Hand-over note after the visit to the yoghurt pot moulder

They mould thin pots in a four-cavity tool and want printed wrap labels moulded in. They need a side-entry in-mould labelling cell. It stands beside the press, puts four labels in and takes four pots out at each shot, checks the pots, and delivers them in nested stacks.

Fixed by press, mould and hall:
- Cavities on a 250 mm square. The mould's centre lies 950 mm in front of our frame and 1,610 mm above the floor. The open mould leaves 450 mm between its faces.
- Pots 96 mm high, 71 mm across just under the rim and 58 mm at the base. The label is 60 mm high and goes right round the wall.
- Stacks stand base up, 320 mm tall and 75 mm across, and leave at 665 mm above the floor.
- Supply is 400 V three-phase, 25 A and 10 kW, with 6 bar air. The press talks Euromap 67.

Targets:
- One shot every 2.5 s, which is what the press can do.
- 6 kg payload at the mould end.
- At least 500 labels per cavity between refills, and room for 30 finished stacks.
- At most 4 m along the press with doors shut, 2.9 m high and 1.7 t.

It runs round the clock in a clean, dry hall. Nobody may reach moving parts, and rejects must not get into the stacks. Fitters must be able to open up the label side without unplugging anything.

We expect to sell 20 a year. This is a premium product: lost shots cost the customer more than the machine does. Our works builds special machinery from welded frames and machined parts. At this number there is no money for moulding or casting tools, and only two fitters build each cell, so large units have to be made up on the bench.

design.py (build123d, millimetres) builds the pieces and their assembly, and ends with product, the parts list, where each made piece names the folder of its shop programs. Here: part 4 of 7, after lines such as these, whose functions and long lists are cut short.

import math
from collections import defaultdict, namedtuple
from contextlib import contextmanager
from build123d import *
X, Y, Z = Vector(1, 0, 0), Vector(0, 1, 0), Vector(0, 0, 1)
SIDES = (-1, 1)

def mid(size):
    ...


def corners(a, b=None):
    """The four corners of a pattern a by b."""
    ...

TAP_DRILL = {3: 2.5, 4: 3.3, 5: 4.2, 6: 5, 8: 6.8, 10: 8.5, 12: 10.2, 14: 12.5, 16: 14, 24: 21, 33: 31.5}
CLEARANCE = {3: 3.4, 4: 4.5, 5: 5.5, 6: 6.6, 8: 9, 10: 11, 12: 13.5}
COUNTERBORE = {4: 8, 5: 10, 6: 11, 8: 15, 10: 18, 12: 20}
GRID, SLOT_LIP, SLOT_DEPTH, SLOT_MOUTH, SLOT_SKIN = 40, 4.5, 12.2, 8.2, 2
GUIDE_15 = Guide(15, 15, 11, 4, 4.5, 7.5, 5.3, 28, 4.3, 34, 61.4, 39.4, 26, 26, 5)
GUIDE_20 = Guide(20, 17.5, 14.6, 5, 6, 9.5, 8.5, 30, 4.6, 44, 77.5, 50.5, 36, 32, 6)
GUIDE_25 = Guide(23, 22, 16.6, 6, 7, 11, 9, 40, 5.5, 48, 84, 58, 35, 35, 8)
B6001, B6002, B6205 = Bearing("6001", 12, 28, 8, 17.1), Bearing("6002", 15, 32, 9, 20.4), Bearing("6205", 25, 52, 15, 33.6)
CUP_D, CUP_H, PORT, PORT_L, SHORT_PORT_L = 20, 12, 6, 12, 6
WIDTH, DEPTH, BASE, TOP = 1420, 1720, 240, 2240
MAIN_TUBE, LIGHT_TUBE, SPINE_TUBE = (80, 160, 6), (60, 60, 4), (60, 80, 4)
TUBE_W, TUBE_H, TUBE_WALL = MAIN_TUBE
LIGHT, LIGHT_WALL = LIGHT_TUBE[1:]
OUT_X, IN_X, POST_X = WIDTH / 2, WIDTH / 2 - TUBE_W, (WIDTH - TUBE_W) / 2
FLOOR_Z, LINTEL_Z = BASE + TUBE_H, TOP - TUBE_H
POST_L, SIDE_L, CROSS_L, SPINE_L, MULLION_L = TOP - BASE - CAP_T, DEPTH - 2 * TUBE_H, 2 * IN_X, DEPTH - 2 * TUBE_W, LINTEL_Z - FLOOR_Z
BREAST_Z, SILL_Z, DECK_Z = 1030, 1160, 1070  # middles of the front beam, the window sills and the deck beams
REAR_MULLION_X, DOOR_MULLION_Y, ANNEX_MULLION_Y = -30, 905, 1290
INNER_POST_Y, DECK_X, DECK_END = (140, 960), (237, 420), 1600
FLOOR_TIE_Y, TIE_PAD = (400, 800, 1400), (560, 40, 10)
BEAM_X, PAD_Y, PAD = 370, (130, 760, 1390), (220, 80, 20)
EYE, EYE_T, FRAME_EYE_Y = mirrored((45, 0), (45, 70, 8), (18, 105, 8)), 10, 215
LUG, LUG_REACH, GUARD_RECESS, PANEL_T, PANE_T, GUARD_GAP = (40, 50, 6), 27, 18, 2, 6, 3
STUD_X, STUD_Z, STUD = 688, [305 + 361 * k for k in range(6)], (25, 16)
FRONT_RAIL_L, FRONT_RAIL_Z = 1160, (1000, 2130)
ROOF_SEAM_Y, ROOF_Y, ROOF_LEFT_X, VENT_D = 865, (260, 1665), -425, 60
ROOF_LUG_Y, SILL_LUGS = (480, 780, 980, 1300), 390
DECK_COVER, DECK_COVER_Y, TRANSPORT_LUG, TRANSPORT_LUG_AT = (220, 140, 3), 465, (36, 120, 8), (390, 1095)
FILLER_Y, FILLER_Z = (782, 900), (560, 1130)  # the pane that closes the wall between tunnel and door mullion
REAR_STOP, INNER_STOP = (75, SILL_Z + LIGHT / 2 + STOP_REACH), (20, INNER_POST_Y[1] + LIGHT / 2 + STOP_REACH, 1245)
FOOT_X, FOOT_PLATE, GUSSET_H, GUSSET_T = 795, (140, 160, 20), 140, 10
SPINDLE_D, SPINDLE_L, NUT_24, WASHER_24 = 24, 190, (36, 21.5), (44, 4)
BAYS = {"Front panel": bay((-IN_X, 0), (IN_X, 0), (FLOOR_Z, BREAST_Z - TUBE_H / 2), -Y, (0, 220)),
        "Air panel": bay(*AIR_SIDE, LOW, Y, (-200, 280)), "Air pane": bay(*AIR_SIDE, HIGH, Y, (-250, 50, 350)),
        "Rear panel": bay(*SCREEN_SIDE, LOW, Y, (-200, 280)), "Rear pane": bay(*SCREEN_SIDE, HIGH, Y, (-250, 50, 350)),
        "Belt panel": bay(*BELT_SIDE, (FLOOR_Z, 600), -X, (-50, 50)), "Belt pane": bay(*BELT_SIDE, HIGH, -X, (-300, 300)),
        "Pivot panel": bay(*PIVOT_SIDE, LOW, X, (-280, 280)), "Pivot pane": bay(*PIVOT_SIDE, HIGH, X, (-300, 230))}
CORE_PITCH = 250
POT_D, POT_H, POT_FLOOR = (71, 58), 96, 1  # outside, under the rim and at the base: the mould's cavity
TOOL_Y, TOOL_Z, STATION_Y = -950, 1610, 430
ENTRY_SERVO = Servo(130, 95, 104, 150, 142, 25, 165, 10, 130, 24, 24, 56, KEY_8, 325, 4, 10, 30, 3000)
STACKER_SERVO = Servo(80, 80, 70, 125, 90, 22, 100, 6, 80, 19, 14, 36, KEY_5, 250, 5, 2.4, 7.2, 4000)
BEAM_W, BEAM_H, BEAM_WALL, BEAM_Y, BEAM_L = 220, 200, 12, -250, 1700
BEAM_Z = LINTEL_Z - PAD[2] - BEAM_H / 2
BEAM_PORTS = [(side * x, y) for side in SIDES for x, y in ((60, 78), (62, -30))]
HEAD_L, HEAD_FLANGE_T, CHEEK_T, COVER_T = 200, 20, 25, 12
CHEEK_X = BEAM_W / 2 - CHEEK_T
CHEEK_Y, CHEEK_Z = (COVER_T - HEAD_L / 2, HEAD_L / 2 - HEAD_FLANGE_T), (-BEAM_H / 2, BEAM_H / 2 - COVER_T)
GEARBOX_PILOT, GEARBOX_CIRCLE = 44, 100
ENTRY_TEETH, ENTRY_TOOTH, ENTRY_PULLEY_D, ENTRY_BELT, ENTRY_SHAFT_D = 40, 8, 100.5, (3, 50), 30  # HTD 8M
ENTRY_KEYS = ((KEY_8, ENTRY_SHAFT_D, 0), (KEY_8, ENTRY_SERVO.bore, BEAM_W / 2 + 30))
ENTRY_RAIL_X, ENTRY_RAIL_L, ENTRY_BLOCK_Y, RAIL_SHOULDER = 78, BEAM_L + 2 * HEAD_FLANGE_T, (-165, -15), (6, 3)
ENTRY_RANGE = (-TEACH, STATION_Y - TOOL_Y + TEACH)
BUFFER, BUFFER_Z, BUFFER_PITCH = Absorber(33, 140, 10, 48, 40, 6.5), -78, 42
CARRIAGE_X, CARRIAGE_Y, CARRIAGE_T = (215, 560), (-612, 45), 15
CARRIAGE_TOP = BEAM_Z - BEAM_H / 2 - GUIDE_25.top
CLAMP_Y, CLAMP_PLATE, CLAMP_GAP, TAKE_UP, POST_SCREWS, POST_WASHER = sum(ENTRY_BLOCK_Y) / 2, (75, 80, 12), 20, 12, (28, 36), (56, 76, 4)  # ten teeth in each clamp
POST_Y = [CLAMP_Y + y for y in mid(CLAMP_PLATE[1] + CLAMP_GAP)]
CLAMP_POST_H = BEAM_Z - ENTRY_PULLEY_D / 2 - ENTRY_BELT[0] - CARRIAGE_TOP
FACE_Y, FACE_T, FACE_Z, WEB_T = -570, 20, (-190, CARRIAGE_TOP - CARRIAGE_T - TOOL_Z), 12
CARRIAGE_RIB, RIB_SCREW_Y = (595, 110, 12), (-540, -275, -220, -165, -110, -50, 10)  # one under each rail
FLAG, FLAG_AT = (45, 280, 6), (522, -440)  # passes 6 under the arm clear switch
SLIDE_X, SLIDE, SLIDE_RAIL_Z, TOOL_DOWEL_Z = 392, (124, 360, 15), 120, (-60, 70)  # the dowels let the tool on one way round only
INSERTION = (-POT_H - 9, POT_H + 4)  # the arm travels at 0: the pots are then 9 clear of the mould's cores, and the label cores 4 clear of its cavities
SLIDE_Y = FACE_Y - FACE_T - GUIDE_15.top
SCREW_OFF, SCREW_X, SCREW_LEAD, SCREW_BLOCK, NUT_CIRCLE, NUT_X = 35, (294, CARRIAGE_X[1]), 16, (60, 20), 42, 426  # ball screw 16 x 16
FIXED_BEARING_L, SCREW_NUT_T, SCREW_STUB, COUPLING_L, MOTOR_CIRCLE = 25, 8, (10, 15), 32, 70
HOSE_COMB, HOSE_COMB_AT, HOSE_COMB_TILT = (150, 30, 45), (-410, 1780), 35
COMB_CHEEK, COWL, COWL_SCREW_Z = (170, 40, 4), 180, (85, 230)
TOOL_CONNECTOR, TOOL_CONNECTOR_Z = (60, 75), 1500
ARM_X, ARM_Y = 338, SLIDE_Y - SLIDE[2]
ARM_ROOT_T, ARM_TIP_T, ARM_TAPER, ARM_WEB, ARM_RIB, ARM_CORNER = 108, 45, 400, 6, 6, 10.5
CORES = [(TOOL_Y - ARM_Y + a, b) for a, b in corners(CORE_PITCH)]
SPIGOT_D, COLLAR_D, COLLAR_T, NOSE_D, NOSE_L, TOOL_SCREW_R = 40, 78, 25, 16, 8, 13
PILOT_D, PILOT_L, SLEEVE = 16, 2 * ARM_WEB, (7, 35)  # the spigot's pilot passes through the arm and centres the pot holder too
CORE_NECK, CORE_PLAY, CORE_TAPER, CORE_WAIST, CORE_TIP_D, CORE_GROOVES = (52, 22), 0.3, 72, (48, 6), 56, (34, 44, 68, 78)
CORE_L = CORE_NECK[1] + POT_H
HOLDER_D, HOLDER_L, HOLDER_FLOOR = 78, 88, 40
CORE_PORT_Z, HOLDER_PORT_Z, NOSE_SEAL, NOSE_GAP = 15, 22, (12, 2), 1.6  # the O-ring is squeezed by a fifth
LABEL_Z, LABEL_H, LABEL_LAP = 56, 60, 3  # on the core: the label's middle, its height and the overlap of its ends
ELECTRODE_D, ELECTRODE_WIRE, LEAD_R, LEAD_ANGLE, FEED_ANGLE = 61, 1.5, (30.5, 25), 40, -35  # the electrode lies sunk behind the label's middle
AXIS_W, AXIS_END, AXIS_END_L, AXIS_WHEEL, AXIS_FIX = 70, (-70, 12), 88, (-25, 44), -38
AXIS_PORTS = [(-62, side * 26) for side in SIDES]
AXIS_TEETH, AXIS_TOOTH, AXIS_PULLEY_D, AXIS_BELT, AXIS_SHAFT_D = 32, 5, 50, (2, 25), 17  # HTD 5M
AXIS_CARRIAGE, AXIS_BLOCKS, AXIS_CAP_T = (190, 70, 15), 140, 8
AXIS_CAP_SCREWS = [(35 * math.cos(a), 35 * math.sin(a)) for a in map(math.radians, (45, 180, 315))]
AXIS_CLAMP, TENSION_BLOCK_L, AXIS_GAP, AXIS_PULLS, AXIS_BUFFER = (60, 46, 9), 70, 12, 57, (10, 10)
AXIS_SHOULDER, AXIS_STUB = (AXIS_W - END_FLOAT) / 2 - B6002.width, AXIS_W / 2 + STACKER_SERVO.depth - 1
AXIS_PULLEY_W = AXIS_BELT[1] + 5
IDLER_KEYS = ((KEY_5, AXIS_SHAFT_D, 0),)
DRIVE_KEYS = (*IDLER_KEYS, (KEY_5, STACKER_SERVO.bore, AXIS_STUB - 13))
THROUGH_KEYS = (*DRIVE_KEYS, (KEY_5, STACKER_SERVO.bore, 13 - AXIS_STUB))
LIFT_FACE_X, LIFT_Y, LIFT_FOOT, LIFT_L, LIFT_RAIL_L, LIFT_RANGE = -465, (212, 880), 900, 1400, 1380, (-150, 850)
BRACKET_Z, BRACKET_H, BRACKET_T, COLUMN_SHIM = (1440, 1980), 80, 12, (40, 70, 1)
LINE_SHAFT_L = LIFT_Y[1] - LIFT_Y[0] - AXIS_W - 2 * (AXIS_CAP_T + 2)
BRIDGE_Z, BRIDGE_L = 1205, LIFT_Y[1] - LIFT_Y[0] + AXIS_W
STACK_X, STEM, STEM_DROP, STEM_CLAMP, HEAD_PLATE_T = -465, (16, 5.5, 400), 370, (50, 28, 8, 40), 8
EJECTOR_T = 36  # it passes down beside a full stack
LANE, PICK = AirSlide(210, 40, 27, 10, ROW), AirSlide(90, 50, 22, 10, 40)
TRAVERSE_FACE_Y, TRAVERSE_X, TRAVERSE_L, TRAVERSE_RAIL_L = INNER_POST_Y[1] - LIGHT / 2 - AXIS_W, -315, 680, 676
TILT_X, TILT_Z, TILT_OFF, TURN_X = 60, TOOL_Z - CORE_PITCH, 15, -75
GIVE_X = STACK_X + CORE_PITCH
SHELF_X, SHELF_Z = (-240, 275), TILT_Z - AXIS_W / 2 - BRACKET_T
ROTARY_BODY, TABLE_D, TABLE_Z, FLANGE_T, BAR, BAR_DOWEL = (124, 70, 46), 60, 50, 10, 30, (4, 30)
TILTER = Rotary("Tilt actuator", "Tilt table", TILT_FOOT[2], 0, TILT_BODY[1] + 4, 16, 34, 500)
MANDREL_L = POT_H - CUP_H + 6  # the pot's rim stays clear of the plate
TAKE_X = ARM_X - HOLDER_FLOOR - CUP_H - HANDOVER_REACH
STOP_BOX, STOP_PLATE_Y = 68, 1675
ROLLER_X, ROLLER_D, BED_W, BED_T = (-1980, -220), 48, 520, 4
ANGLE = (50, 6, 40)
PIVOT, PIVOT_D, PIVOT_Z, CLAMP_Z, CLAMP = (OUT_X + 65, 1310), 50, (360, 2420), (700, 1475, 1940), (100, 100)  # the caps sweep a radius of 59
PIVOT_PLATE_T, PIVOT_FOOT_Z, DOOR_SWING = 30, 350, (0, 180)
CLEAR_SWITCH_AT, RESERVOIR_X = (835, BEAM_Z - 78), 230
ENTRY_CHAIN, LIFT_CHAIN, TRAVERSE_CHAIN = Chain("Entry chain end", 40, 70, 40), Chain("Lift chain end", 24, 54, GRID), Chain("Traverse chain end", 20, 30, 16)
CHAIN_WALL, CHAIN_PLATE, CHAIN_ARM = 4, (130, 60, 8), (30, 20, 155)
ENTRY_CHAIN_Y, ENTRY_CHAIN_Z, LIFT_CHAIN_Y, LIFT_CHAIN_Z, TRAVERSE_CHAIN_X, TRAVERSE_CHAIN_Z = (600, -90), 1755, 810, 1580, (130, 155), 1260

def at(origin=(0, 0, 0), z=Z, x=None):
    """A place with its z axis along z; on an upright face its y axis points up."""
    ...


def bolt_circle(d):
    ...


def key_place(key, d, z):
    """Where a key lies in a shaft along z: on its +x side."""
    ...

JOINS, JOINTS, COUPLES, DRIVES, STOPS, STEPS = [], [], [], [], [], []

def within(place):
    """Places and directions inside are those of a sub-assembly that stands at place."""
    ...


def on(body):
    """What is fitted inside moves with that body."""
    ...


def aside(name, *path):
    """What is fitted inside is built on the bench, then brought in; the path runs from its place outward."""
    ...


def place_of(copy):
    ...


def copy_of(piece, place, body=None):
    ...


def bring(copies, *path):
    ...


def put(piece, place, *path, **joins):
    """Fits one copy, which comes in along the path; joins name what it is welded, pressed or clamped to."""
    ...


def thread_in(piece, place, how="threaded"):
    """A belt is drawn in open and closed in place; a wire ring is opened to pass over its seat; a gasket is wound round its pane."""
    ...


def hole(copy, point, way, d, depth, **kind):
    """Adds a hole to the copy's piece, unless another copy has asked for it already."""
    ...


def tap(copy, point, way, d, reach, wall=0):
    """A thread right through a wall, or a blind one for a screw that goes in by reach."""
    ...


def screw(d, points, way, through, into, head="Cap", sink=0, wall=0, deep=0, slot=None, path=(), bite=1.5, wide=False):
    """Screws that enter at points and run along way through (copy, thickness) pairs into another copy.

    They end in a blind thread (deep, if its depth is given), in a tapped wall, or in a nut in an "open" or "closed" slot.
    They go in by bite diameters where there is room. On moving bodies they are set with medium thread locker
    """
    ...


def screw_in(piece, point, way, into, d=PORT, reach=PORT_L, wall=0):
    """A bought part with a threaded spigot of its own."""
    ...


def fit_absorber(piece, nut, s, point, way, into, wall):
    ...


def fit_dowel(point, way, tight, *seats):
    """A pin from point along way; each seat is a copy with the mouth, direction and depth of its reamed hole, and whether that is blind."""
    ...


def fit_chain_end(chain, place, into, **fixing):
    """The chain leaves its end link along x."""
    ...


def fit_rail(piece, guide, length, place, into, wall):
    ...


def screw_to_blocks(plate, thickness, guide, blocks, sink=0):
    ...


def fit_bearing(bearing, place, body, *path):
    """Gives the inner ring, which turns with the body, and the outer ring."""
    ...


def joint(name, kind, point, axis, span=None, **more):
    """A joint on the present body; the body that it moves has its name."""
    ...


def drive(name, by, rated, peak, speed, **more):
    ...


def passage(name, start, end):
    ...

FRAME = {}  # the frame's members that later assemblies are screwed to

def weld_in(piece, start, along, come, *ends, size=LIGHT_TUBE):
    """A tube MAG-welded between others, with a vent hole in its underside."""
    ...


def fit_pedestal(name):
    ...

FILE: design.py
def weld_frame():
    f = FRAME
    low, high = BASE + TUBE_H / 2, TOP - TUBE_H / 2
    f["front left"] = put("Front left post", at((-POST_X, TUBE_H / 2, BASE)))
    f["left bottom"] = weld_in("Bottom side beam", (-POST_X, TUBE_H, low), Y, Y, f["front left"], size=MAIN_TUBE)
    f["left top"] = weld_in("Left top beam", (-POST_X, TUBE_H, high), Y, Y, f["front left"], size=MAIN_TUBE)
    f["rear left"] = put("Rear left post", at((-POST_X, DEPTH - TUBE_H / 2, BASE)), Y * 200, weld=[f["left bottom"], f["left top"]])
    for name, piece, z in (("front bottom", "Bottom cross beam", low), ("breast", "Breast beam", BREAST_Z), ("front top", "Front beam", high)):
        f[name] = weld_in(piece, (-IN_X, TUBE_W / 2, z), X, X, f["front left"], size=MAIN_TUBE)
    for name, piece, z, way in (("rear bottom", "Bottom cross beam", low, -1), ("rear top", "Rear top beam", high, 1)):
        f[name] = weld_in(piece, (-way * IN_X, DEPTH - TUBE_W / 2, z), X * way, X, f["rear left"], size=MAIN_TUBE)
    f["front right"] = put("Front right post", at((POST_X, TUBE_H / 2, BASE)), X * 200, weld=[f["front bottom"], f["breast"], f["front top"]])
    f["rear right"] = put("Rear right post", at((POST_X, DEPTH - TUBE_H / 2, BASE)), X * 200, weld=[f["rear bottom"], f["rear top"]])
    f["right bottom"] = weld_in("Bottom side beam", (POST_X, TUBE_H, low), Y, X, f["front right"], f["rear right"], size=MAIN_TUBE)
    f["right top"] = weld_in("Right top beam", (POST_X, TUBE_H, high), Y, X, f["front right"], f["rear right"], size=MAIN_TUBE)
    for name in ("front left", "front right", "rear left", "rear right"):
        put("Post cap", place_of(f[name]) * Pos(0, 0, POST_L), Z * 30, weld=[f[name]])

    f["roof"] = weld_in("Roof beam", (BEAM_X, TUBE_W, high), Y, Z, f["front top"], f["rear top"], size=MAIN_TUBE)
    f["pads"] = [put("Beam pad", at((BEAM_X, y, LINTEL_Z - PAD[2])), -Z * 50, weld=[f["roof"]]) for y in PAD_Y]
    f["spine"] = weld_in("Roof spine", (0, TUBE_W, TOP - SPINE_TUBE[1] / 2), Y, Z, f["front top"], f["rear top"], size=SPINE_TUBE)
    f["keel"] = weld_in("Floor spine", (0, TUBE_W, FLOOR_Z - SPINE_TUBE[1] / 2), Y, Z, f["front bottom"], f["rear bottom"], size=SPINE_TUBE)
    for piece, y in zip(("Camera post", "Traverse post"), INNER_POST_Y):
        f[piece] = weld_in(piece, (0, y, FLOOR_Z), Z, -X, f["keel"], f["spine"])
    tie_top = FLOOR_Z - TIE_PAD[2]
    ties = [weld_in("Floor tie", (LIGHT / 2, y, tie_top - LIGHT / 2), X, Z, f["keel"], f["right bottom"]) for y in FLOOR_TIE_Y]
    f["tie pads"] = [put("Tie pad", at(((IN_X + LIGHT / 2) / 2, y, tie_top)), Z * 50, weld=[tie]) for tie, y in zip(ties, FLOOR_TIE_Y)]

    side_x = OUT_X - LIGHT / 2
    f["rear mullion"] = weld_in("Mullion", (REAR_MULLION_X, DEPTH - LIGHT / 2, FLOOR_Z), Z, Y, f["rear bottom"], f["rear top"])
    f["lift mullion"] = weld_in("Mullion", (-side_x, TUBE_H + LIGHT / 2, LINTEL_Z), -Z, -X, f["left bottom"], f["left top"])
    f["door mullion"] = weld_in("Door mullion", (-side_x, DOOR_MULLION_Y, FLOOR_Z), Z, -X, f["left bottom"], f["left top"])
    f["annex mullion"] = weld_in("Mullion", (side_x, ANNEX_MULLION_Y, FLOOR_Z), Z, X, f["right bottom"], f["right top"])
    jambs = {"Front": ("front left", "front right"), "Air": ("rear right", "rear mullion"), "Rear": ("rear mullion", "rear left"),
             "Belt": ("door mullion", "lift mullion"), "Pivot": ("annex mullion", "rear right")}
    for name, opening in BAYS.items():
        wall, kind = name.split()
        ends = [f[jamb] for jamb in jambs[wall]]
        with within(at(opening.middle, opening.out)):
            if kind == "pane":
                sill = at((-opening.w / 2, -(opening.h + LIGHT) / 2, -LIGHT / 2), X, -Z)
                f[wall + " sill"] = put(wall + " sill", sill, Z * 100, weld=ends)
                hole(f[wall + " sill"], (0, -opening.h / 2 - LIGHT, -LIGHT / 2), Y, 6, LIGHT_WALL)
            f[name] = [put("Guard lug", at((side * opening.w / 2, y, -GUARD_RECESS - LUG[2]), Z, X * -side), Z * 50, weld=[end])
                       for side, end in zip(SIDES, ends) for y in opening.lugs]
    for wall in ("Air", "Rear"):
        opening = BAYS[wall + " panel"]
        with within(at(opening.middle, opening.out)):
            f[wall + " panel"] += [put("Guard lug", at((x, opening.h / 2, -GUARD_RECESS - LUG[2]), Z, -Y), Z * 50, weld=[f[wall + " sill"]]) for x in mid(SILL_LUGS)]
    f["roof lugs"] = [put("Guard lug", at((IN_X, y, TOP - STUD[1] - LUG[2]), Z, -X), Z * 50, weld=[f["right top"]]) for y in ROOF_LUG_Y]
    f["stop plate"] = put("Stop plate", at((REAR_STOP[0], STOP_PLATE_Y - LUG[2], REAR_STOP[1]), Y), Y * 100, weld=[f["Air sill"]])
    f["inner stop plate"] = put("Stop plate", at(INNER_STOP, -X, Z) * Pos(0, 0, -LUG[2]), Y * 100, weld=[f["Traverse post"]])

    f["bearer"] = weld_in("Deck bearer", (IN_X, DECK_END + LIGHT / 2, DECK_Z), -X, -Y, f["rear right"], f["rear mullion"])
    for piece, x in zip(("Deck beam", "Trough beam"), DECK_X):
        f[piece] = weld_in(piece, (x, TUBE_W, DECK_Z), Y, Z, f["breast"], f["bearer"])
    f["shelf leg"] = weld_in("Shelf leg", (DECK_X[0], TRAVERSE_FACE_Y + AXIS_W / 2, DECK_Z + LIGHT / 2), Z, Z, f["Deck beam"])
    f["shelf"] = put("Traverse shelf", at((0, TRAVERSE_FACE_Y, SHELF_Z)), -Y * 150, weld=[f["shelf leg"], f["Traverse post"]])
    f["brackets"] = [[put("Column bracket", at((LIGHT - OUT_X, y + side * (AXIS_W / 2 + COLUMN_SHIM[2]), z), Y * side, X), X * 50, weld=[f[mullion]]) for z in BRACKET_Z]
                     for side, y, mullion in zip(SIDES, LIFT_Y, ("lift mullion", "door mullion"))]
    f["pivot foot"] = put("Pivot foot", at((*PIVOT, PIVOT_FOOT_Z)), X * 50, weld=[f["right bottom"]])
    for side, beam in zip(SIDES, ("left top", "right top")):
        for y in (FRAME_EYE_Y, DEPTH - FRAME_EYE_Y):
            put("Frame eye", at((side * IN_X, y, TOP - 60), X * -side), Z * 100, weld=[f[beam]])


def fit_frame():
    feet = [(x, y + DEPTH / 2, 0) for x, y in corners(2 * FOOT_X, DEPTH - TUBE_H)]
    for number, foot in enumerate(feet, 1):
        with within(at(foot)):
            fit_pedestal(f"pedestal {number}")
    with aside("welded frame", Z * 300):
        weld_frame()
        for (x, y, _), name in zip(feet, ("front left", "rear left", "front right", "rear right")):
            with within(at((math.copysign(OUT_X, x), y, BASE), Z, X * math.copysign(1, x))):
                plate = put("Foot plate", at(), X * 50, weld=[FRAME[name]])
                hole(plate, (25, 0, FOOT_PLATE[2]), -Z, 12, FOOT_PLATE[2])  # drain
                for side in SIDES:
                    put("Foot gusset", at((0, side * 62 + GUSSET_T / 2, FOOT_PLATE[2]), -Y), X * 150, weld=[FRAME[name], plate])
    for x, y, _ in feet:
        put("Spindle washer", at((x, y, BASE + FOOT_PLATE[2])), Z * 80)
        put("Spindle nut", at((x, y, BASE + FOOT_PLATE[2] + WASHER_24[1])), Z * 80)


def fit_guards():
    for name, opening in BAYS.items():
        thickness = PANE_T if name.endswith("pane") else PANEL_T
        sheet = put(name, at(opening.middle - opening.out * GUARD_RECESS, opening.out), opening.out * 25)
        for lug in FRAME[name]:
            with within(place_of(lug)):
                screw(5, [(LUG_REACH, 0, LUG[2] + thickness)], -Z, [(sheet, thickness)], lug, "Button", wall=LUG[2], wide=True, path=[Z * 20])
    filler = put("Filler pane", at((-OUT_X, sum(FILLER_Y) / 2, sum(FILLER_Z) / 2), -X), -X * 1, Y * 50, -X * 50)
    points = [(-OUT_X - PANE_T, FILLER_Y[1] - 12, sum(FILLER_Z) / 2 + z) for z in (-240, -80, 80, 240)]
    screw(4, points, X, [(filler, PANE_T)], FRAME["door mullion"], "Button", wall=LIGHT_WALL, wide=True)
    for z, beam in zip(FRONT_RAIL_Z, ("breast", "front top")):
        rail = put("Front rail", at((-FRONT_RAIL_L / 2, -GRID / 2, z), X), -Y * 50)
        screw(6, [(x, -GRID, z) for x in (-500, 0, 500)], Y, [(rail, GRID)], FRAME[beam], sink=13, wall=TUBE_WALL)
    for side, post in zip(SIDES, ("front left", "front right")):
        bring([copy_of("Guard stud", at((side * STUD_X, 0, z), -Y)) for z in STUD_Z], -Y * 30)
        screw(6, [(side * STUD_X, -STUD[1], z) for z in STUD_Z], Y, [(None, STUD[1])], FRAME[post], "Button", wall=TUBE_WALL)
    fit_unit("Transport lug", at((TRANSPORT_LUG_AT[0], 0, TRANSPORT_LUG_AT[1]), -Y), 8, [(0, y) for y in (-45, -10)], TRANSPORT_LUG[2], FRAME["breast"], head="Button", wall=TUBE_WALL)
    bring([copy_of("Guard stud", at((IN_X - LUG_REACH, y, TOP), -Z)) for y in ROOF_LUG_Y], Z * 30)
    front, rear, panes = (320, 800), (930, 1580), []
    for piece, y, fixings in (
            ("Front right roof pane", ROOF_Y[0], {"spine": [(14, y) for y in front], "roof": [(BEAM_X, y) for y in front]}),
            ("Rear right roof pane", ROOF_SEAM_Y, {"spine": [(14, y) for y in rear], "roof": [(BEAM_X, y) for y in rear]}),
            ("Front left roof pane", DEPTH - ROOF_Y[1] - 15, {"spine": [(-14, y) for y in front], "front top": [(-380, 55)]}),
            ("Rear left roof pane", ROOF_SEAM_Y, {"spine": [(-14, y) for y in rear], "rear top": [(-380, DEPTH - 58)]})):
        pane = put(piece, at((0, y, TOP)), Z * 200)
        for member, points in fixings.items():
            d, wall = (4, LIGHT_WALL) if member == "spine" else (5, TUBE_WALL)
            screw(d, [(*p, TOP + PANE_T) for p in points], -Z, [(pane, PANE_T)], FRAME[member], "Button", wall=wall, wide=True)
        panes.append(pane)
    for lug, y in zip(FRAME["roof lugs"], ROOF_LUG_Y):
        screw(5, [(IN_X - LUG_REACH, y, TOP + PANE_T)], -Z, [(panes[y > ROOF_SEAM_Y], PANE_T), (None, STUD[1])], lug, wall=LUG[2], wide=True)


def fit_servo(kind, s, name, shaft, *path):
    """Gearbox and motor along +z from the origin. The output turns with the shaft's body, the rotor s.ratio times as fast."""
    spin = joint(f"{name} rotor", "hinge", (0, 0, s.length), Z)
    with aside(f"{name} servo", *path):
        case, output, sun = bring([copy_of(f"{kind} gearbox", at()), copy_of(f"{kind} gearbox output", at(), shaft), copy_of(f"{kind} gearbox input", at(), spin)])
        motor = bring([copy_of(f"{kind} motor", at((0, 0, s.length))), copy_of(f"{kind} rotor", at((0, 0, s.length)), spin)], Z * 80)
        screw(s.screw, [(x, y, s.length - s.flange_t) for x, y in bolt_circle(s.circle)], Z, [(case, s.flange_t)], motor[0])
    JOINS.append([sun, motor[1], "clamp"])
    COUPLES.append({"follows": spin, "drive": shaft, "ratio": s.ratio, "between": [sun, output], "unit": True})
    return case, motor


def belt_drive(name, motor, s, lead, motors=1, **more):
    """Force and speed at a belt whose pulley moves it by lead in a turn; the gearbox passes on 95%."""
    newtons = motors * s.ratio * 0.95 * 2000 * math.pi / lead
    drive(name, motor, s.rated * newtons, s.peak * newtons, s.rpm / 60 / s.ratio * lead, **more)


def fit_drive_head(name, beam):
    """One end of the entry axis, about its pulley; the beam lies at +y and the motor at +x."""
    turns = joint(f"{name} pulley", "hinge", (0, 0, 0), X)
    cheek_x, outer = CHEEK_X + CHEEK_T / 2, BEAM_W / 2
    with aside(f"{name} head", -Y * 5, -Z * 300, *[Y * 200, X * 1300] * (name == "rear")):
        with within(at((0, 0, 0), X)):
            with on(turns):
                shaft = put("Entry shaft", at())
                put("Large key", key_place(*ENTRY_KEYS[0]), X * 20)
                pulley = put("Entry pulley", at(), -Z * 150, clamp=[shaft])
            rings = [fit_bearing(B6205, at((0, 0, side * CHEEK_X), Z * side), turns, Z * side * 100) for side in SIDES]
            with on(turns):
                put("Large key", key_place(*ENTRY_KEYS[1]), X * 20)
        cheeks = [put("Blind cheek", at((-outer, 0, 0), X), -X * 40)]
        with aside(f"{name} drive", X * 120):
            cheeks.append(put("Drive cheek", at((outer, 0, 0), -X)))
            with within(at((outer, 0, 0), X)):
                case, motor = fit_servo("Entry", ENTRY_SERVO, name, turns, Z * 30)
                for out, offsets in ((X, mid(60)), (-X, mid(60)), (Y, (0,)), (-Y, (0,))):  # cowl screws
                    screw(6, [out * (COWL / 2) + Y * y + Z * (ENTRY_SERVO.length + z) for y in offsets for z in COWL_SCREW_Z], -out, [], motor[0])
            screw(10, [(CHEEK_X, y, z) for y, z in bolt_circle(GEARBOX_CIRCLE)], X, [(cheeks[1], CHEEK_T)], case, sink=11)
        flange = put("Head flange", at((0, CHEEK_Y[1], 0), Y), Y * 30)
        for side, cheek, (inner, _) in zip(SIDES, cheeks, rings):
            JOINS.append([inner, shaft, "press"])
            screw(10, [(side * cheek_x, HEAD_L / 2, z) for z in (-70, 60)], -Y, [(flange, HEAD_FLANGE_T)], cheek, sink=11)
        for x in mid(BUFFER_PITCH):
            fit_absorber("End buffer", "Buffer ring", BUFFER, (x, HEAD_L / 2, BUFFER_Z), -Y, flange, HEAD_FLANGE_T)
    screw(10, [(x, CHEEK_Y[1], z) for x, z in BEAM_PORTS], Y, [(flange, HEAD_FLANGE_T)], beam)
    return turns, pulley, motor, cheeks


def close_drive_head(cheeks):
    cheek_x = CHEEK_X + CHEEK_T / 2
    lid = put("Head lid", at((0, 0, CHEEK_Z[1])), Z * 5, -Y * 300)
    cover = put("Head cover", at((0, CHEEK_Y[0], 0), -Y), -Y * 30)
    for side, cheek in zip(SIDES, cheeks):
        screw(6, [(side * cheek_x, y, BEAM_H / 2) for y in (-60, 30)], -Z, [(lid, COVER_T)], cheek, sink=6.5)
        screw(6, [(side * cheek_x, -HEAD_L / 2, z) for z in (-80, 10)], Y, [(cover, COVER_T)], cheek, sink=6.5)


def fit_entry_axis():
    under = BEAM_Z - BEAM_H / 2
    entry = joint("entry", "slide", (BEAM_X, CLAMP_Y, CARRIAGE_TOP), Y, ENTRY_RANGE)
    ends = {"front": at((BEAM_X, BEAM_Y - HEAD_L / 2, BEAM_Z)), "rear": at((BEAM_X, BEAM_Y + BEAM_L + HEAD_L / 2, BEAM_Z), Z, -X)}
    with aside("main beam", -Z * 20, -Y * 1600):
        beam = put("Main beam", at((BEAM_X, BEAM_Y, BEAM_Z), Y))
    for pad, y in zip(FRAME["pads"], PAD_Y):
        screw(8, [(BEAM_X + a, y + b, LINTEL_Z) for a, b in corners(162, 44)], -Z, [(pad, PAD[2])], beam, wall=BEAM_WALL, wide=True)
    heads = []
    for name, end in ends.items():
        with within(end):
            heads.append(fit_drive_head(name, beam))
    for side in SIDES:  # the master rail first, against its shoulder; the other is set from it
        fit_rail("Entry rail", GUIDE_25, ENTRY_RAIL_L, at((BEAM_X + side * ENTRY_RAIL_X, BEAM_Y + BEAM_L / 2, under), -Z, Y), beam, BEAM_WALL)
    blocks = bring([copy_of("Entry block", at((BEAM_X + side * ENTRY_RAIL_X, y, under), -Z, Y), entry) for side in SIDES for y in ENTRY_BLOCK_Y], -Y * 320)
    belt = thread_in("Entry belt", at(ends["front"].position, X))
    for end, (turns, pulley, motor, cheeks) in zip(ends.values(), heads):
        with within(end):
            close_drive_head(cheeks)
    with on(entry):
        belt_z, post_l, clamps, posts = CARRIAGE_TOP + CLAMP_POST_H, CLAMP_PLATE[1], [], []
        for piece, y in zip(("Clamp post", "Tension post"), POST_Y):
            clamps.append(put("Entry belt clamp", at((BEAM_X, y, belt_z + ENTRY_BELT[0])), Z * 5))
            posts.append(put(piece, at((BEAM_X, y, CARRIAGE_TOP)), -Z * 100))
            points = [(BEAM_X + a, y + b, CARRIAGE_TOP) for a in mid(58) for b in (-28, 0, 28)]
            screw(6, points, Z, [(posts[-1], CLAMP_POST_H), (None, ENTRY_BELT[0])], clamps[-1], sink=12, wall=CLAMP_PLATE[2])
        pulls = [Vector(BEAM_X + x, POST_Y[1] + post_l / 2, belt_z - 12) for x in mid(37)]
        screw(6, pulls, -Y, [(posts[1], post_l), (None, CLAMP_GAP)], posts[0], sink=6.5, path=[-Z * 150])  # tension screws
        for point in pulls:
            tap(posts[0], point - Y * (post_l + CLAMP_GAP), -Y, 6, 17 + TAKE_UP)
        fit_carriage(blocks, posts)
    COUPLES.append({"follows": heads[0][0], "drive": entry, "ratio": 360 / (ENTRY_TEETH * ENTRY_TOOTH), "between": [heads[0][1], clamps[0]], "belt": belt})
    COUPLES.append({"follows": heads[1][0], "drive": heads[0][0], "between": [heads[1][1], heads[0][1]], "belt": belt})
    belt_drive(entry, heads[0][2], ENTRY_SERVO, ENTRY_TEETH * ENTRY_TOOTH, motors=2, brake=True)

def fit_carriage(blocks, posts):
    (left, right), front, screw_y = CARRIAGE_X, FACE_Y - FACE_T, FACE_Y + SCREW_OFF
    slides = joint("insertion", "slide", (SLIDE_X, SLIDE_Y, TOOL_Z), X, INSERTION)
    turns = joint("insertion screw", "hinge", (SCREW_X[0], screw_y, TOOL_Z), X)
    with aside("carriage", -Z * 30, -Y * 300):
        face = put("Carriage face", at((SLIDE_X, FACE_Y, TOOL_Z), -Y))
        ribs = {}
        for x in (BEAM_X - ENTRY_RAIL_X, BEAM_X + ENTRY_RAIL_X):
            ribs[x] = put("Carriage rib", at((x - CARRIAGE_RIB[2] / 2, FACE_Y, CARRIAGE_TOP - CARRIAGE_T), X), Y * 30)
            screw(6, [(x, front, TOOL_Z + z) for z in (104, 145, 185)], Y, [(face, FACE_T)], ribs[x], sink=6.5)
        for side in SIDES:
            fit_rail("Insertion rail", GUIDE_15, right - left, at(((left + right) / 2, front, TOOL_Z + side * SLIDE_RAIL_Z), -Y), face, FACE_T)
        with on(slides):
            runners = bring([copy_of("Insertion block", at((SLIDE_X + x, front, TOOL_Z + z), -Y)) for x, z in corners(66, 2 * SLIDE_RAIL_Z)], -X * 250)
            slide = put("Tool slide", at((SLIDE_X, SLIDE_Y, TOOL_Z), -Y), -Y * 30)
            screw_to_blocks(slide, SLIDE[2], GUIDE_15, runners, sink=5.5)
        with aside("ball screw", Y * 120), within(at((0, screw_y, TOOL_Z), X)):
            flange_x = NUT_X - SCREW_BLOCK[1] / 2
            spindle, nut = bring([copy_of("Ball screw", at((0, 0, SCREW_X[0])), turns), copy_of("Ball nut", at((0, 0, flange_x)), slides)])
            with on(slides):
                bracket = put("Nut bracket", at((0, 0, flange_x + SCREW_BLOCK[1]), -Z), Z * 180)
                screw(4, [(x, y, flange_x - 10) for x, y in corners(NUT_CIRCLE * math.cos(math.pi / 6), NUT_CIRCLE / 2)], Z, [(nut, 10)], bracket, sink=4.5)
                for side in SIDES:
                    screw_in("Axis buffer", (-SCREW_OFF - FACE_T / 2, 0, NUT_X + side * SCREW_BLOCK[1] / 2), Z * -side, bracket, 4, 8, wall=SCREW_BLOCK[1])
            place = at((0, 0, SCREW_X[0] - FIXED_BEARING_L))
            support, _ = bring([copy_of("Fixed bearing housing", place), copy_of("Fixed bearing rings", place, turns)], -Z * 80)
            inner, _ = fit_bearing(B6001, at((0, 0, SCREW_X[1])), turns, Z * 80)
            JOINS.append([inner, spindle, "press"])
            with on(turns):
                coupling = put("Screw coupling", at((0, 0, left + WEB_T + 1)), -Z * 50, clamp=[spindle])
        screw(6, [(SCREW_X[0] - FIXED_BEARING_L / 2, front, TOOL_Z + z) for z in mid(46)], Y, [(face, FACE_T)], support, sink=6.5)
        with on(slides):
            screw(6, [(NUT_X, ARM_Y, TOOL_Z + z) for z in mid(36)], Y, [(slide, SLIDE[2])], bracket, sink=6.5)
        webs = [put("Carriage web", at((x, FACE_Y, TOOL_Z), X), X * side * 40) for side, x in zip(SIDES, (left, right - WEB_T))]
        plate = put("Carriage plate", at((BEAM_X, 0, CARRIAGE_TOP - CARRIAGE_T)), Z * 30)
        screw(6, [(x, FACE_Y - FACE_T / 2, CARRIAGE_TOP) for x in (left + 40, (left + right) / 2, right - 40)], -Z, [(plate, CARRIAGE_T)], face, sink=6.5)
        for web, x in zip(webs, (left + WEB_T / 2, right - WEB_T / 2)):
            screw(5, [(x, front, TOOL_Z + z) for z in (-170, -60, 60, 170)], Y, [(face, FACE_T)], web)
            screw(5, [(x, FACE_Y + y, CARRIAGE_TOP) for y in (60, 250)], -Z, [(plate, CARRIAGE_T)], web)
        for x, rib in ribs.items():
            screw(6, [(x, y, CARRIAGE_TOP) for y in RIB_SCREW_Y], -Z, [(plate, CARRIAGE_T)], rib, sink=6.5)
        fit_chain_end(ENTRY_CHAIN, at((x + CARRIAGE_RIB[2] / 2, ENTRY_CHAIN_Y[1], ENTRY_CHAIN_Z), X), rib, wall=CARRIAGE_RIB[2])
        fit_unit("Switch flag", at((*FLAG_AT, CARRIAGE_TOP)), 4, [(0, y) for y in (-110, 0, 110)], FLAG[2], plate, head="Sunk", wall=CARRIAGE_T)
        with within(at((right + WEB_T, screw_y, TOOL_Z), -X)):
            far_end = put("Screw bearing block", at(), -Z * 30)
            screw(5, [(x, y, 0) for x, y in bolt_circle(MOTOR_CIRCLE)], Z, [(far_end, WEB_T)], webs[1], sink=5.5, wall=WEB_T)
        with within(at((left, screw_y, TOOL_Z), -X, Y)):
            motor = bring([copy_of("Insertion motor", at()), copy_of("Insertion rotor", at(), turns)], Z * 60)
            screw(5, [(x, y, 8) for x, y in bolt_circle(MOTOR_CIRCLE)], -Z, [(motor[0], 8)], webs[0], wall=WEB_T)
        JOINS.append([coupling, motor[1], "clamp"])
        fit_unit("Charging generator", at((SLIDE_X, FACE_Y, TOOL_Z - SLIDE_RAIL_Z + 12), Y), 4, [(x, 0) for x in mid(116)], 4, face)
        with within(at((right, *HOSE_COMB_AT), X) * Rot(0, 0, HOSE_COMB_TILT)):
            comb = put("Hose comb", at(), Z * 30)
            screw(5, [(x, 0, HOSE_COMB[2]) for x in (-45, 15)], -Z, [(comb, HOSE_COMB[2])], webs[1], sink=12, wall=WEB_T)
            fit_unit("Comb cheek", at((0, 0, HOSE_COMB[2])), 4, [(x, 0) for x in mid(130)], COMB_CHEEK[2], comb, bite=2)
    for runner in blocks:
        screw_to_blocks(plate, CARRIAGE_T, GUIDE_25, [runner])
    washer_z = CARRIAGE_TOP - CARRIAGE_T - POST_WASHER[2]
    for post, y, drilled in zip(posts, POST_Y, (plate, None)):
        washer = put("Post washer", at((BEAM_X, y, washer_z)), -Z * 30)
        screw(10, [(BEAM_X + a, y + b, washer_z) for a, b in corners(*POST_SCREWS)], Z, [(washer, POST_WASHER[2]), (drilled, CARRIAGE_T)], post)
    COUPLES.append({"follows": turns, "drive": slides, "ratio": -360 / SCREW_LEAD, "between": [spindle, nut], "unit": True})
    thrust = 0.9 * 2000 * math.pi / SCREW_LEAD
    drive(slides, motor, 1.27 * thrust, 3.8 * thrust, 5000 / 60 * SCREW_LEAD)
    with on(slides):
        fit_tool(slide, face)
        fit_unit("Tool connector", at((SLIDE_X + SLIDE[0] / 2, SLIDE_Y - SLIDE[2] / 2, TOOL_CONNECTOR_Z), X), 4, [(0, y) for y in mid(TOOL_CONNECTOR[0] + 13)], 6, slide)


def screw_through_acetal(piece, foot, way, length, into, *between):
    """Two screws along way, whose heads bear on steel sleeves; these end with the piece at z = foot."""
    ends = [Vector(0, side * TOOL_SCREW_R, foot) for side in SIDES]
    for end in ends:
        hole(piece, end - way * length, way, SLEEVE[0] - 0.1, length, sink_d=COUNTERBORE[5], sink=length - SLEEVE[1])
        put("Screw sleeve", at(end, -way), -way * (length + 5), press=[piece])
    screw(5, [end - way * length for end in ends], way, [(None, length), *between], into, sink=length - SLEEVE[1])


def fit_tool(slide, face):
    collar_z = ARM_TIP_T + 1
    core_z = collar_z + COLLAR_T
    pins = [Vector(SLIDE_X, ARM_Y, TOOL_Z + z) for z in TOOL_DOWEL_Z]
    for piece, pin in zip(("Tool dowel", "Diamond pin"), pins):
        hole(slide, pin, Y, 8, SLIDE[2], ream=True)
        put(piece, at(pin + Y * 12, -Y), -Y * 30, press=[slide])
    with aside("tool", -Y * 60), within(at((ARM_X, ARM_Y, TOOL_Z), X)):
        arm = put("Tool arm", at())
        for x, y in CORES:
            with within(at((x, y, 0), Z, Y * -math.copysign(1, y))):
                spigot = put("Core spigot", at((0, 0, ARM_WEB)), Z * 120)
                hole(arm, (0, 0, 0), Z, PILOT_D, ARM_WEB, ream=True)
                fixings = [(side * TOOL_SCREW_R, 0, 0) for side in SIDES]
                screw(5, fixings, Z, [(arm, ARM_WEB)], spigot)
                holder = put("Pot holder", at((0, 0, 0), -Z), -Z * 30)
                for point in fixings:
                    hole(holder, point, -Z, 9, 6, blind=True)  # room for the head
                screw_through_acetal(holder, 0, Z, HOLDER_FLOOR, spigot, (arm, ARM_WEB))
                put("Core seal", at((0, 0, core_z + NOSE_L + NOSE_GAP / 2)), Z * 30)
                core = put("Label core", at((0, 0, core_z)), Z * 60)
                screw_through_acetal(core, core_z, -Z, CORE_L - 5, spigot)
                # Vacuum passages: port, axial bore and cross bores to the grooves
                for piece, d, z in ((core, CORE_NECK[0], core_z + CORE_PORT_Z), (holder, HOLDER_D, -HOLDER_PORT_Z)):
                    hole(piece, (d / 2, 0, z), -X, TAP_DRILL[PORT], d / 2 - 1, blind=True, tap=PORT, tap_depth=PORT_L + 3)
                    put("Air fitting", at((d / 2, 0, z), X), X * 30)
                hole(core, (0, 0, core_z + NOSE_L + NOSE_GAP), Z, 8, CORE_GROOVES[-1] - NOSE_L + 2, blind=True)
                feed = X.rotate(Axis.Z, FEED_ANGLE)  # away from the label's seam
                for z in CORE_GROOVES:
                    hole(core, feed * (POT_D[0] / 2) + Z * (core_z + z), -feed, 4, POT_D[0] / 2)
                screw_in("Suction cup", (0, 0, -HOLDER_FLOOR), Z, holder, reach=16)
                passage("core", feed * (POT_D[1] / 2) + Z * (core_z + CORE_GROOVES[1]), (CORE_NECK[0] / 2 + 10, 0, core_z + CORE_PORT_Z))
                passage("pot holder", (0, 0, -HOLDER_FLOOR - 8), (HOLDER_D / 2 + 10, 0, -HOLDER_PORT_Z))
                # The high-voltage lead runs in a slanted bore from the shoulder to the electrode behind the label
                with within(at((0, 0, core_z)) * Rot(0, 0, LEAD_ANGLE)):
                    mouth, end = Vector(LEAD_R[0], 0, CORE_NECK[1]), Vector(LEAD_R[1], 0, LABEL_Z)
                    way = (end - mouth).normalized()
                    hole(core, mouth - way, way, 6, (end - mouth).length + 3, blind=True)
                    hole(core, (ELECTRODE_D / 2, 0, LABEL_Z), -X, 2, 5, blind=True)
                    thread_in("Charging electrode", at((0, 0, LABEL_Z)), "opened")
    for pin in pins:
        hole(arm, pin, -Y, 8, 12, blind=True, ream=True)
    points = [Vector(SLIDE_X + x, SLIDE_Y, TOOL_Z + z) for x, z in corners(60, 320)]
    for point in points:
        hole(face, point + Y * GUIDE_15.top, Y, 16, FACE_T)  # lets screw and driver through
    screw(8, points, -Y, [(slide, SLIDE[2])], arm, sink=2, path=[Y * 100])


def fit_axis_end(name, profile, shaft_piece, keys, side=1, servo=False):
    """A pulley housing on the end of a profile, which ends at z = 0; side turns the shaft end for end."""
    motor = None
    with within(at((AXIS_WHEEL[0], 0, AXIS_WHEEL[1]), Y, Z)), aside(f"{name} end", X * 60):
        housing = put("Pulley housing", at())
        with within(at((0, 0, 0), Z * side)):
            turns = joint(f"{name} pulley", "hinge", (0, 0, 0), Z) if name != "lift front" else "lift pulley"
            with on(turns):
                pulley = put("Stacker pulley", at(), -X * 90)
                with aside(f"{name} shaft", Z * 120):
                    shaft = put(shaft_piece, at())
                    put("Small key", key_place(*keys[0]), X * 15)
            for end in SIDES:
                with on(turns):
                    put("Pulley spacer", at((0, 0, end * AXIS_PULLEY_W / 2), Z * end), Z * end * 70)
                inner, _ = fit_bearing(B6002, at((0, 0, end * AXIS_SHOULDER), Z * end), turns, Z * end * 60)
                JOINS.append([inner, shaft, "press"])
            with on(turns):
                for key in keys[1:]:
                    put("Small key", key_place(*key), X * 50)
            cap = put("Bearing cap", at((0, 0, -AXIS_W / 2 - AXIS_CAP_T)), -Z * 60)
            points = [(x, y, -AXIS_W / 2 - AXIS_CAP_T) for x, y in AXIS_CAP_SCREWS]
            if servo:
                with within(at((0, 0, AXIS_W / 2))):
                    behind, motor = fit_servo("Stacker", STACKER_SERVO, name, turns, Z * 60)
            else:
                behind = put("Tapped cap", at((0, 0, AXIS_W / 2)), Z * 60)
            screw(6, points, Z, [(cap, AXIS_CAP_T), (housing, AXIS_W)], behind, deep=0 if servo else AXIS_CAP_T)
    screw(6, [(x, y, AXIS_END_L) for x, y in AXIS_PORTS], -Z, [(housing, AXIS_END_L)], profile, sink=10)
    return turns, pulley, shaft, motor


def fit_belt_end(piece, z, clamp_z):
    """A grooved plate, and the toothed clamp that holds twelve teeth of the belt in it."""
    thickness = AXIS_CARRIAGE[2]
    plate = put(piece, at((thickness, 0, z), -X, Z))
    clamp = put("Stacker belt clamp", at((0, 0, clamp_z), -X, Z), -X * 20)
    screw(5, [(thickness, y, clamp_z + along) for y, along in corners(35, 28)], -X, [(plate, thickness)], clamp, sink=6, wall=AXIS_CLAMP[2])
    return plate, clamp


def fit_belt_axis(kind, piece, length, rail_length, position, body, first, second):
    """A belt axis along z with its carriage at position; first and second describe the ends at z = 0 and z = length."""
    profile = put(piece, at())
    fit_rail(f"{kind} rail", GUIDE_20, rail_length, at((-GUIDE_20.top, 0, length / 2), X, Z), profile, 10)
    with on(body):
        blocks = bring([copy_of(f"{kind} block", at((-GUIDE_20.top, 0, position + z), X, Z)) for z in mid(AXIS_BLOCKS)], -Z * (position + 120))
    ends = []
    for place, end in ((at((0, 0, 0), -Z), first), (at((0, 0, length)), second)):
        with within(place):
            ends.append(fit_axis_end(end[0], profile, *end[1:]))
    (carriage_l, _, thickness), block_l = AXIS_CARRIAGE, TENSION_BLOCK_L
    block_z, pull_x = position + carriage_l / 2 + AXIS_GAP, (thickness + AXIS_BELT[0]) / 2
    with on(body):
        with aside(f"{first[0]} carriage", X * 40):
            carriage, clamp = fit_belt_end("Axis carriage", position, position)
            screw_in("Axis buffer", (pull_x, 0, position - carriage_l / 2), Z, carriage, 4, 8)
            with aside(f"{first[0]} tensioner", Z * 30):
                tensioner, _ = fit_belt_end("Tension block", block_z + block_l / 2, block_z + block_l - AXIS_CLAMP[0] / 2)
                screw_in("Axis buffer", (pull_x, 0, block_z + block_l), -Z, tensioner, 4, 8)
                for y in mid(AXIS_PULLS):
                    for z, way in ((block_z, Z), (block_z + block_l, -Z)):  # drilled from both ends
                        hole(tensioner, (pull_x, y, z), way, CLEARANCE[5], block_l / 2 + 2)
                screw(5, [(pull_x, y, block_z + block_l) for y in mid(AXIS_PULLS)], -Z, [(None, block_l + AXIS_GAP)], carriage)  # tension screws
                bring([copy_of("Lock nut", at((pull_x, y, block_z), -Z)) for y in mid(AXIS_PULLS)], -Z * 30)
            for y in mid(AXIS_PULLS):
                tap(carriage, (pull_x, y, block_z - AXIS_GAP), -Z, 5, 16)
        screw_to_blocks(carriage, thickness, GUIDE_20, blocks, sink=6)
    belt = thread_in(f"{kind} belt", at((AXIS_WHEEL[0], 0, -AXIS_WHEEL[1]), Y, Z))
    return profile, carriage, clamp, belt, ends


def couple_belt(slide, clamp, belt, driver, idler):
    if slide:
        COUPLES.append({"follows": driver[0], "drive": slide, "ratio": -360 / (AXIS_TEETH * AXIS_TOOTH), "between": [driver[1], clamp], "belt": belt})
    COUPLES.append({"follows": idler[0], "drive": driver[0], "between": [idler[1], driver[1]], "belt": belt})


def fit_rotary(name, s, base, wall, span, bar_piece, **more):
    """A rotary actuator that stands on z = 0, and the square bar on its table; two dowels pass through the flange into both."""
    turns = joint(name, "hinge", (0, 0, s.top), Z, span)
    body, table = bring([copy_of(s.case, at()), copy_of(s.table, at(), turns)], Z * 40)
    screw(6, [(x, y, s.foot) for x, y in corners(84, 54)], -Z, [(body, s.foot)], base, sink=s.sink, wall=wall)
    with on(turns):
        with aside(f"{name} bar", Z * 30):
            flange = put("Bar flange", at((0, 0, s.top)))
            bar = put(bar_piece, at((0, 0, s.top + FLANGE_T)), Z * 30)
            reach = (BAR_DOWEL[1] - FLANGE_T) / 2
            for point in (Vector(0, y, s.top) for y in mid(21)):
                fit_dowel(point - Z * reach, Z, bar, (table, point, -Z, reach + 2, True), (flange, point, Z, FLANGE_T, False), (bar, point + Z * FLANGE_T, Z, reach + 2, True))
            screw(5, [(x, y, s.top) for x, y in corners(16)], Z, [(flange, FLANGE_T)], bar, sink=5.5)
        screw(5, [(x, y, s.top + FLANGE_T) for x, y in ((24, 0), (0, 24), (-24, 0), (0, -24))], -Z, [(flange, FLANGE_T)], table)
    drive(turns, (body, table), s.rated, s.peak, s.speed, **more)
    return turns, bar


def fit_air_slide(name, kind, s, base, thickness, screws):
    """A guided slide that lies on z = 0 and runs out along x; it is screwed from behind its base."""
    moves = joint(name, "slide", (0, 0, s.body), X, (0, s.stroke))
    body, table = bring([copy_of(f"{kind} slide body", at()), copy_of(f"{kind} slide table", at(), moves)], Z * 40)
    screw(6, [(x, y, -thickness) for x, y in screws], Z, [(base, thickness)], body, deep=11)
    drive(moves, (body, table), 240, 240, 500)
    return moves, table


def fit_traverse():
    slides = joint("traverse", "slide", (TILT_X, TRAVERSE_FACE_Y, TILT_Z), X, (GIVE_X - TILT_X, TAKE_X - TILT_X))
    with aside("traverse", Z * 420, -Y * 100, X * 1200):
        with within(at((TRAVERSE_X, TRAVERSE_FACE_Y, TILT_Z), X, -Y)):
            profile, carriage, clamp, belt, ends = fit_belt_axis("Traverse", "Traverse beam", TRAVERSE_L, TRAVERSE_RAIL_L, TILT_X + TILT_OFF - TRAVERSE_X, slides,
                                                                 ("traverse", "Drive shaft", DRIVE_KEYS, -1, True), ("traverse idler", "Idler shaft", IDLER_KEYS))
        with on(slides), within(at((TILT_X, TRAVERSE_FACE_Y - AXIS_CARRIAGE[2], TILT_Z), -Y)):
            tilts, bar = fit_rotary("tilt", TILTER, carriage, AXIS_CARRIAGE[2], (0, 90), "Tilt bar", brake=True)
            fit_chain_end(TRAVERSE_CHAIN, at((TRAVERSE_CHAIN_X[1] - TILT_X, 0, 0)), carriage, wall=AXIS_CARRIAGE[2])
            with on(tilts):
                fit_manifold(at((0, BAR / 2, 260), Y, Z), bar)
    screw(6, [(x, TRAVERSE_FACE_Y - AXIS_FIX, SHELF_Z) for x in (-210, -90, 90, 170)], Z, [(FRAME["shelf"], BRACKET_T)], profile, wide=True)
    with within(at((DECK_X[0], TRAVERSE_FACE_Y - AXIS_CARRIAGE[2], TRAVERSE_CHAIN_Z), -Y)):
        arm = put("Chain arm", at((25, 0, -CHAIN_ARM[1] / 2), -X, Y), Z * 30)
        screw(4, [(x, 0, 0) for x in mid(30)], -Z, [(arm, CHAIN_ARM[1])], FRAME["shelf leg"], sink=4.5, wall=LIGHT_WALL)
        fit_chain_end(TRAVERSE_CHAIN, at((TRAVERSE_CHAIN_X[0] - DECK_X[0], 0, 0)), arm)
    with on(tilts), within(at((TILT_X + BAR / 2, STATION_Y, TOOL_Z), X)):
        with aside("handover head", Z * 30):
            plate = put("Handover plate", at())
            for x, y in corners(CORE_PITCH):
                with within(at((x, y, 0))):
                    mandrel = put("Mandrel", at((0, 0, HEAD_PLATE_T)), Z * 30)
                    screw(5, [(side * TOOL_SCREW_R, 0, 0) for side in SIDES], Z, [(plate, HEAD_PLATE_T)], mandrel, bite=2)
                    hole(plate, (0, 0, 0), Z, 13, HEAD_PLATE_T)
                    screw_in("Air fitting", (0, 0, HEAD_PLATE_T), Z, mandrel)
                    screw_in("Suction cup", (0, 0, HEAD_PLATE_T + MANDREL_L), -Z, mandrel)
                    passage("mandrel", (0, 0, HEAD_PLATE_T + MANDREL_L + 8), (0, 0, -2))
        for point in (Vector(x, -CORE_PITCH, HEAD_PLATE_T) for x in mid(64)):
            fit_dowel(point, -Z, bar, (plate, point, -Z, HEAD_PLATE_T, False), (bar, point - Z * HEAD_PLATE_T, -Z, BAR, False))
        screw(6, [(x, -CORE_PITCH, HEAD_PLATE_T) for x in (-20, 0, 20)], -Z, [(plate, HEAD_PLATE_T)], bar)
    couple_belt(slides, clamp, belt, *ends)
    belt_drive(slides, ends[0][3], STACKER_SERVO, AXIS_TEETH * AXIS_TOOTH, brake=True)


def fit_lift():
    lifts = joint("lift", "slide", (LIFT_FACE_X, LIFT_Y[1], BRIDGE_Z), Z, LIFT_RANGE)
    tops = (("lift front", "Drive shaft", DRIVE_KEYS), ("lift", "Through shaft", THROUGH_KEYS, 1, True))
    axes = {}
    with aside("lift columns", X * 75, Z * 1500):
        for k, name in ((1, "rear"), (0, "front")):
            with aside(f"{name} column", -Y * 80), within(at((LIFT_FACE_X, LIFT_Y[k], LIFT_FOOT))):
                axes[k] = fit_belt_axis("Lift", "Lift column", LIFT_L, LIFT_RAIL_L, BRIDGE_Z - LIFT_FOOT, lifts, (f"lift {name} idler", "Idler shaft", IDLER_KEYS), tops[k])
            profile, carriage, clamp, belt, (idler, top) = axes[k]
            if name == "rear":
                start = (LIFT_FACE_X + AXIS_WHEEL[0], (sum(LIFT_Y) - LINE_SHAFT_L) / 2, LIFT_FOOT + LIFT_L + AXIS_WHEEL[1])
                with on(top[0]):
                    line_shaft = put("Line shaft", at(start, Y, Z), -Y * 60)
                belt_drive(lifts, top[3], STACKER_SERVO, AXIS_TEETH * AXIS_TOOTH, brake=True)
            JOINS.append([line_shaft, top[2], "clamp"])
            couple_belt(lifts if name == "rear" else None, clamp, belt, top, idler)
    for k, side in enumerate(SIDES):
        for bracket, z in zip(FRAME["brackets"][k], BRACKET_Z):
            with within(at((LIFT_FACE_X + AXIS_FIX, LIFT_Y[k] + side * AXIS_W / 2, z), Y * side)):
                shim, shim_t = put("Column shim", at(), -Y * BRACKET_H, Z * LIGHT), COLUMN_SHIM[2]
                screw(6, [(0, y, shim_t + BRACKET_T) for y in mid(44)], -Z, [(bracket, BRACKET_T), (shim, shim_t)], axes[k][0], wide=True)
    with within(at((LIGHT - OUT_X, DOOR_MULLION_Y, LIFT_CHAIN_Z), X, -Y)):
        plate = fit_unit("Chain plate", at(), 4, corners(24, 40), CHAIN_PLATE[2], FRAME["door mullion"], head="Button", wall=LIGHT_WALL, path=[-X * 100])
        fit_chain_end(LIFT_CHAIN, at((DOOR_MULLION_Y - LIFT_CHAIN_Y, 0, CHAIN_PLATE[2]), Z, Y), plate, wall=CHAIN_PLATE[2])
    bridge_x = LIFT_FACE_X + AXIS_CARRIAGE[2] + GRID / 2
    with on(lifts):
        with aside("lift bridge", X * 5, Z * 300):
            bridge = put("Lift bridge", at((bridge_x, LIFT_Y[0] - AXIS_W / 2, BRIDGE_Z), Y, X))
            with within(at((bridge_x, STATION_Y, BRIDGE_Z + GRID), Z, Y)):
                shifts, table = fit_air_slide("lane shift", "Lane", LANE, bridge, 2 * GRID, [(x, 0) for x in mid(160)])
            fit_chain_end(LIFT_CHAIN, at((bridge_x - GRID / 2, LIFT_CHAIN_Y, BRIDGE_Z), -X, -Z), bridge, slot="closed")
            with within(at((bridge_x + GRID / 2, LIFT_Y[0] + 85, BRIDGE_Z), X)):
                ejector = put("Vacuum ejector", at(), Z * 30)
                screw(5, [(0, y, EJECTOR_T) for y in mid(GRID)], -Z, [(ejector, EJECTOR_T)], bridge, sink=17, slot="open")
        for k, y in enumerate(LIFT_Y):
            points = [(bridge_x + GRID / 2, y + a, BRIDGE_Z + b) for a, b in corners(50, GRID)]
            screw(6, points, -X, [(bridge, GRID)], axes[k][1], sink=13, wall=AXIS_CARRIAGE[2])
    with on(shifts), within(at((STACK_X, STATION_Y, BRIDGE_Z + GRID + LANE.body + LANE.table))):
        with aside("stacking head", Z * 450):
            plate = put("Stacking plate", at())
            for x, y in corners(CORE_PITCH):
                hole(plate, (x, y, 0), Z, STEM[0] + 1, HEAD_PLATE_T)
                collar = fit_unit("Stem clamp", at((x, y, HEAD_PLATE_T)), 5, [(a, 0) for a in mid(STEM_CLAMP[3])], STEM_CLAMP[2], plate, wall=HEAD_PLATE_T)
                stem = put("Suction stem", at((x, y, -STEM_DROP)), -Z * 50, clamp=[collar])
                screw_in("Air fitting", (x, y, STEM[2] - STEM_DROP), -Z, stem)
                screw_in("Suction cup", (x, y, -STEM_DROP), Z, stem)
                passage("stem", (x, y, -STEM_DROP - 8), (x, y, STEM[2] - STEM_DROP + 10))
            fit_manifold(at((-60, 0, HEAD_PLATE_T)), plate, wall=HEAD_PLATE_T)
        screw(5, [(bridge_x - STACK_X + x, y, HEAD_PLATE_T) for x, y in corners(28, 160)], -Z, [(plate, HEAD_PLATE_T)], table, deep=9)


def fit_stacker():
    fit_lift()
    fit_traverse()


def fit_clear_switch():
    fit_unit("Arm clear switch", at((BEAM_X + BEAM_W / 2, *CLEAR_SWITCH_AT), X), 5, [(x, 0) for x in mid(24)], 5, "Main beam-1", wall=BEAM_WALL)


def butt(points, way, through, thickness, into):
    """The end of a profile, drawn against another by screws in its core bores; their heads lie in the slot."""
    screw(8, points, way, [(through, thickness)], into, sink=13)


def fit_rungs(sides, rungs):
    """Rungs at (x, z) between two profiles, which stand at either edge of the bed."""
    fitted = [put("Conveyor rung", at((x, GRID - BED_W / 2, z), Y), Z * 60) for x, z in rungs]
    for rung, (x, z) in zip(fitted, rungs):
        for side, profile in zip(SIDES, sides):
            butt([(x, side * BED_W / 2, z)], Y * -side, profile, GRID, rung)
    return fitted


def fit_angle(corner, up, along, foot, wall, **fixing):
    """An angle that stands on foot and leans on a frame tube; along points away from the tube."""
    leg, t, length = ANGLE
    angle = put("Angle bracket", at(corner, along.cross(up), along) * Pos(0, 0, -length / 2), along * 30, up * 40)
    screw(6, [Vector(corner) + along * 30 + up * t], -up, [(angle, t)], foot, **fixing)
    screw(6, [Vector(corner) + up * 30 + along * t], -along, [(angle, t)], wall, wall=TUBE_WALL)


def closed_toward(start, along, first, second):
    """The place of a corner profile whose closed faces look these two ways."""
    return at(start, along, first if first.cross(along) == second else second)
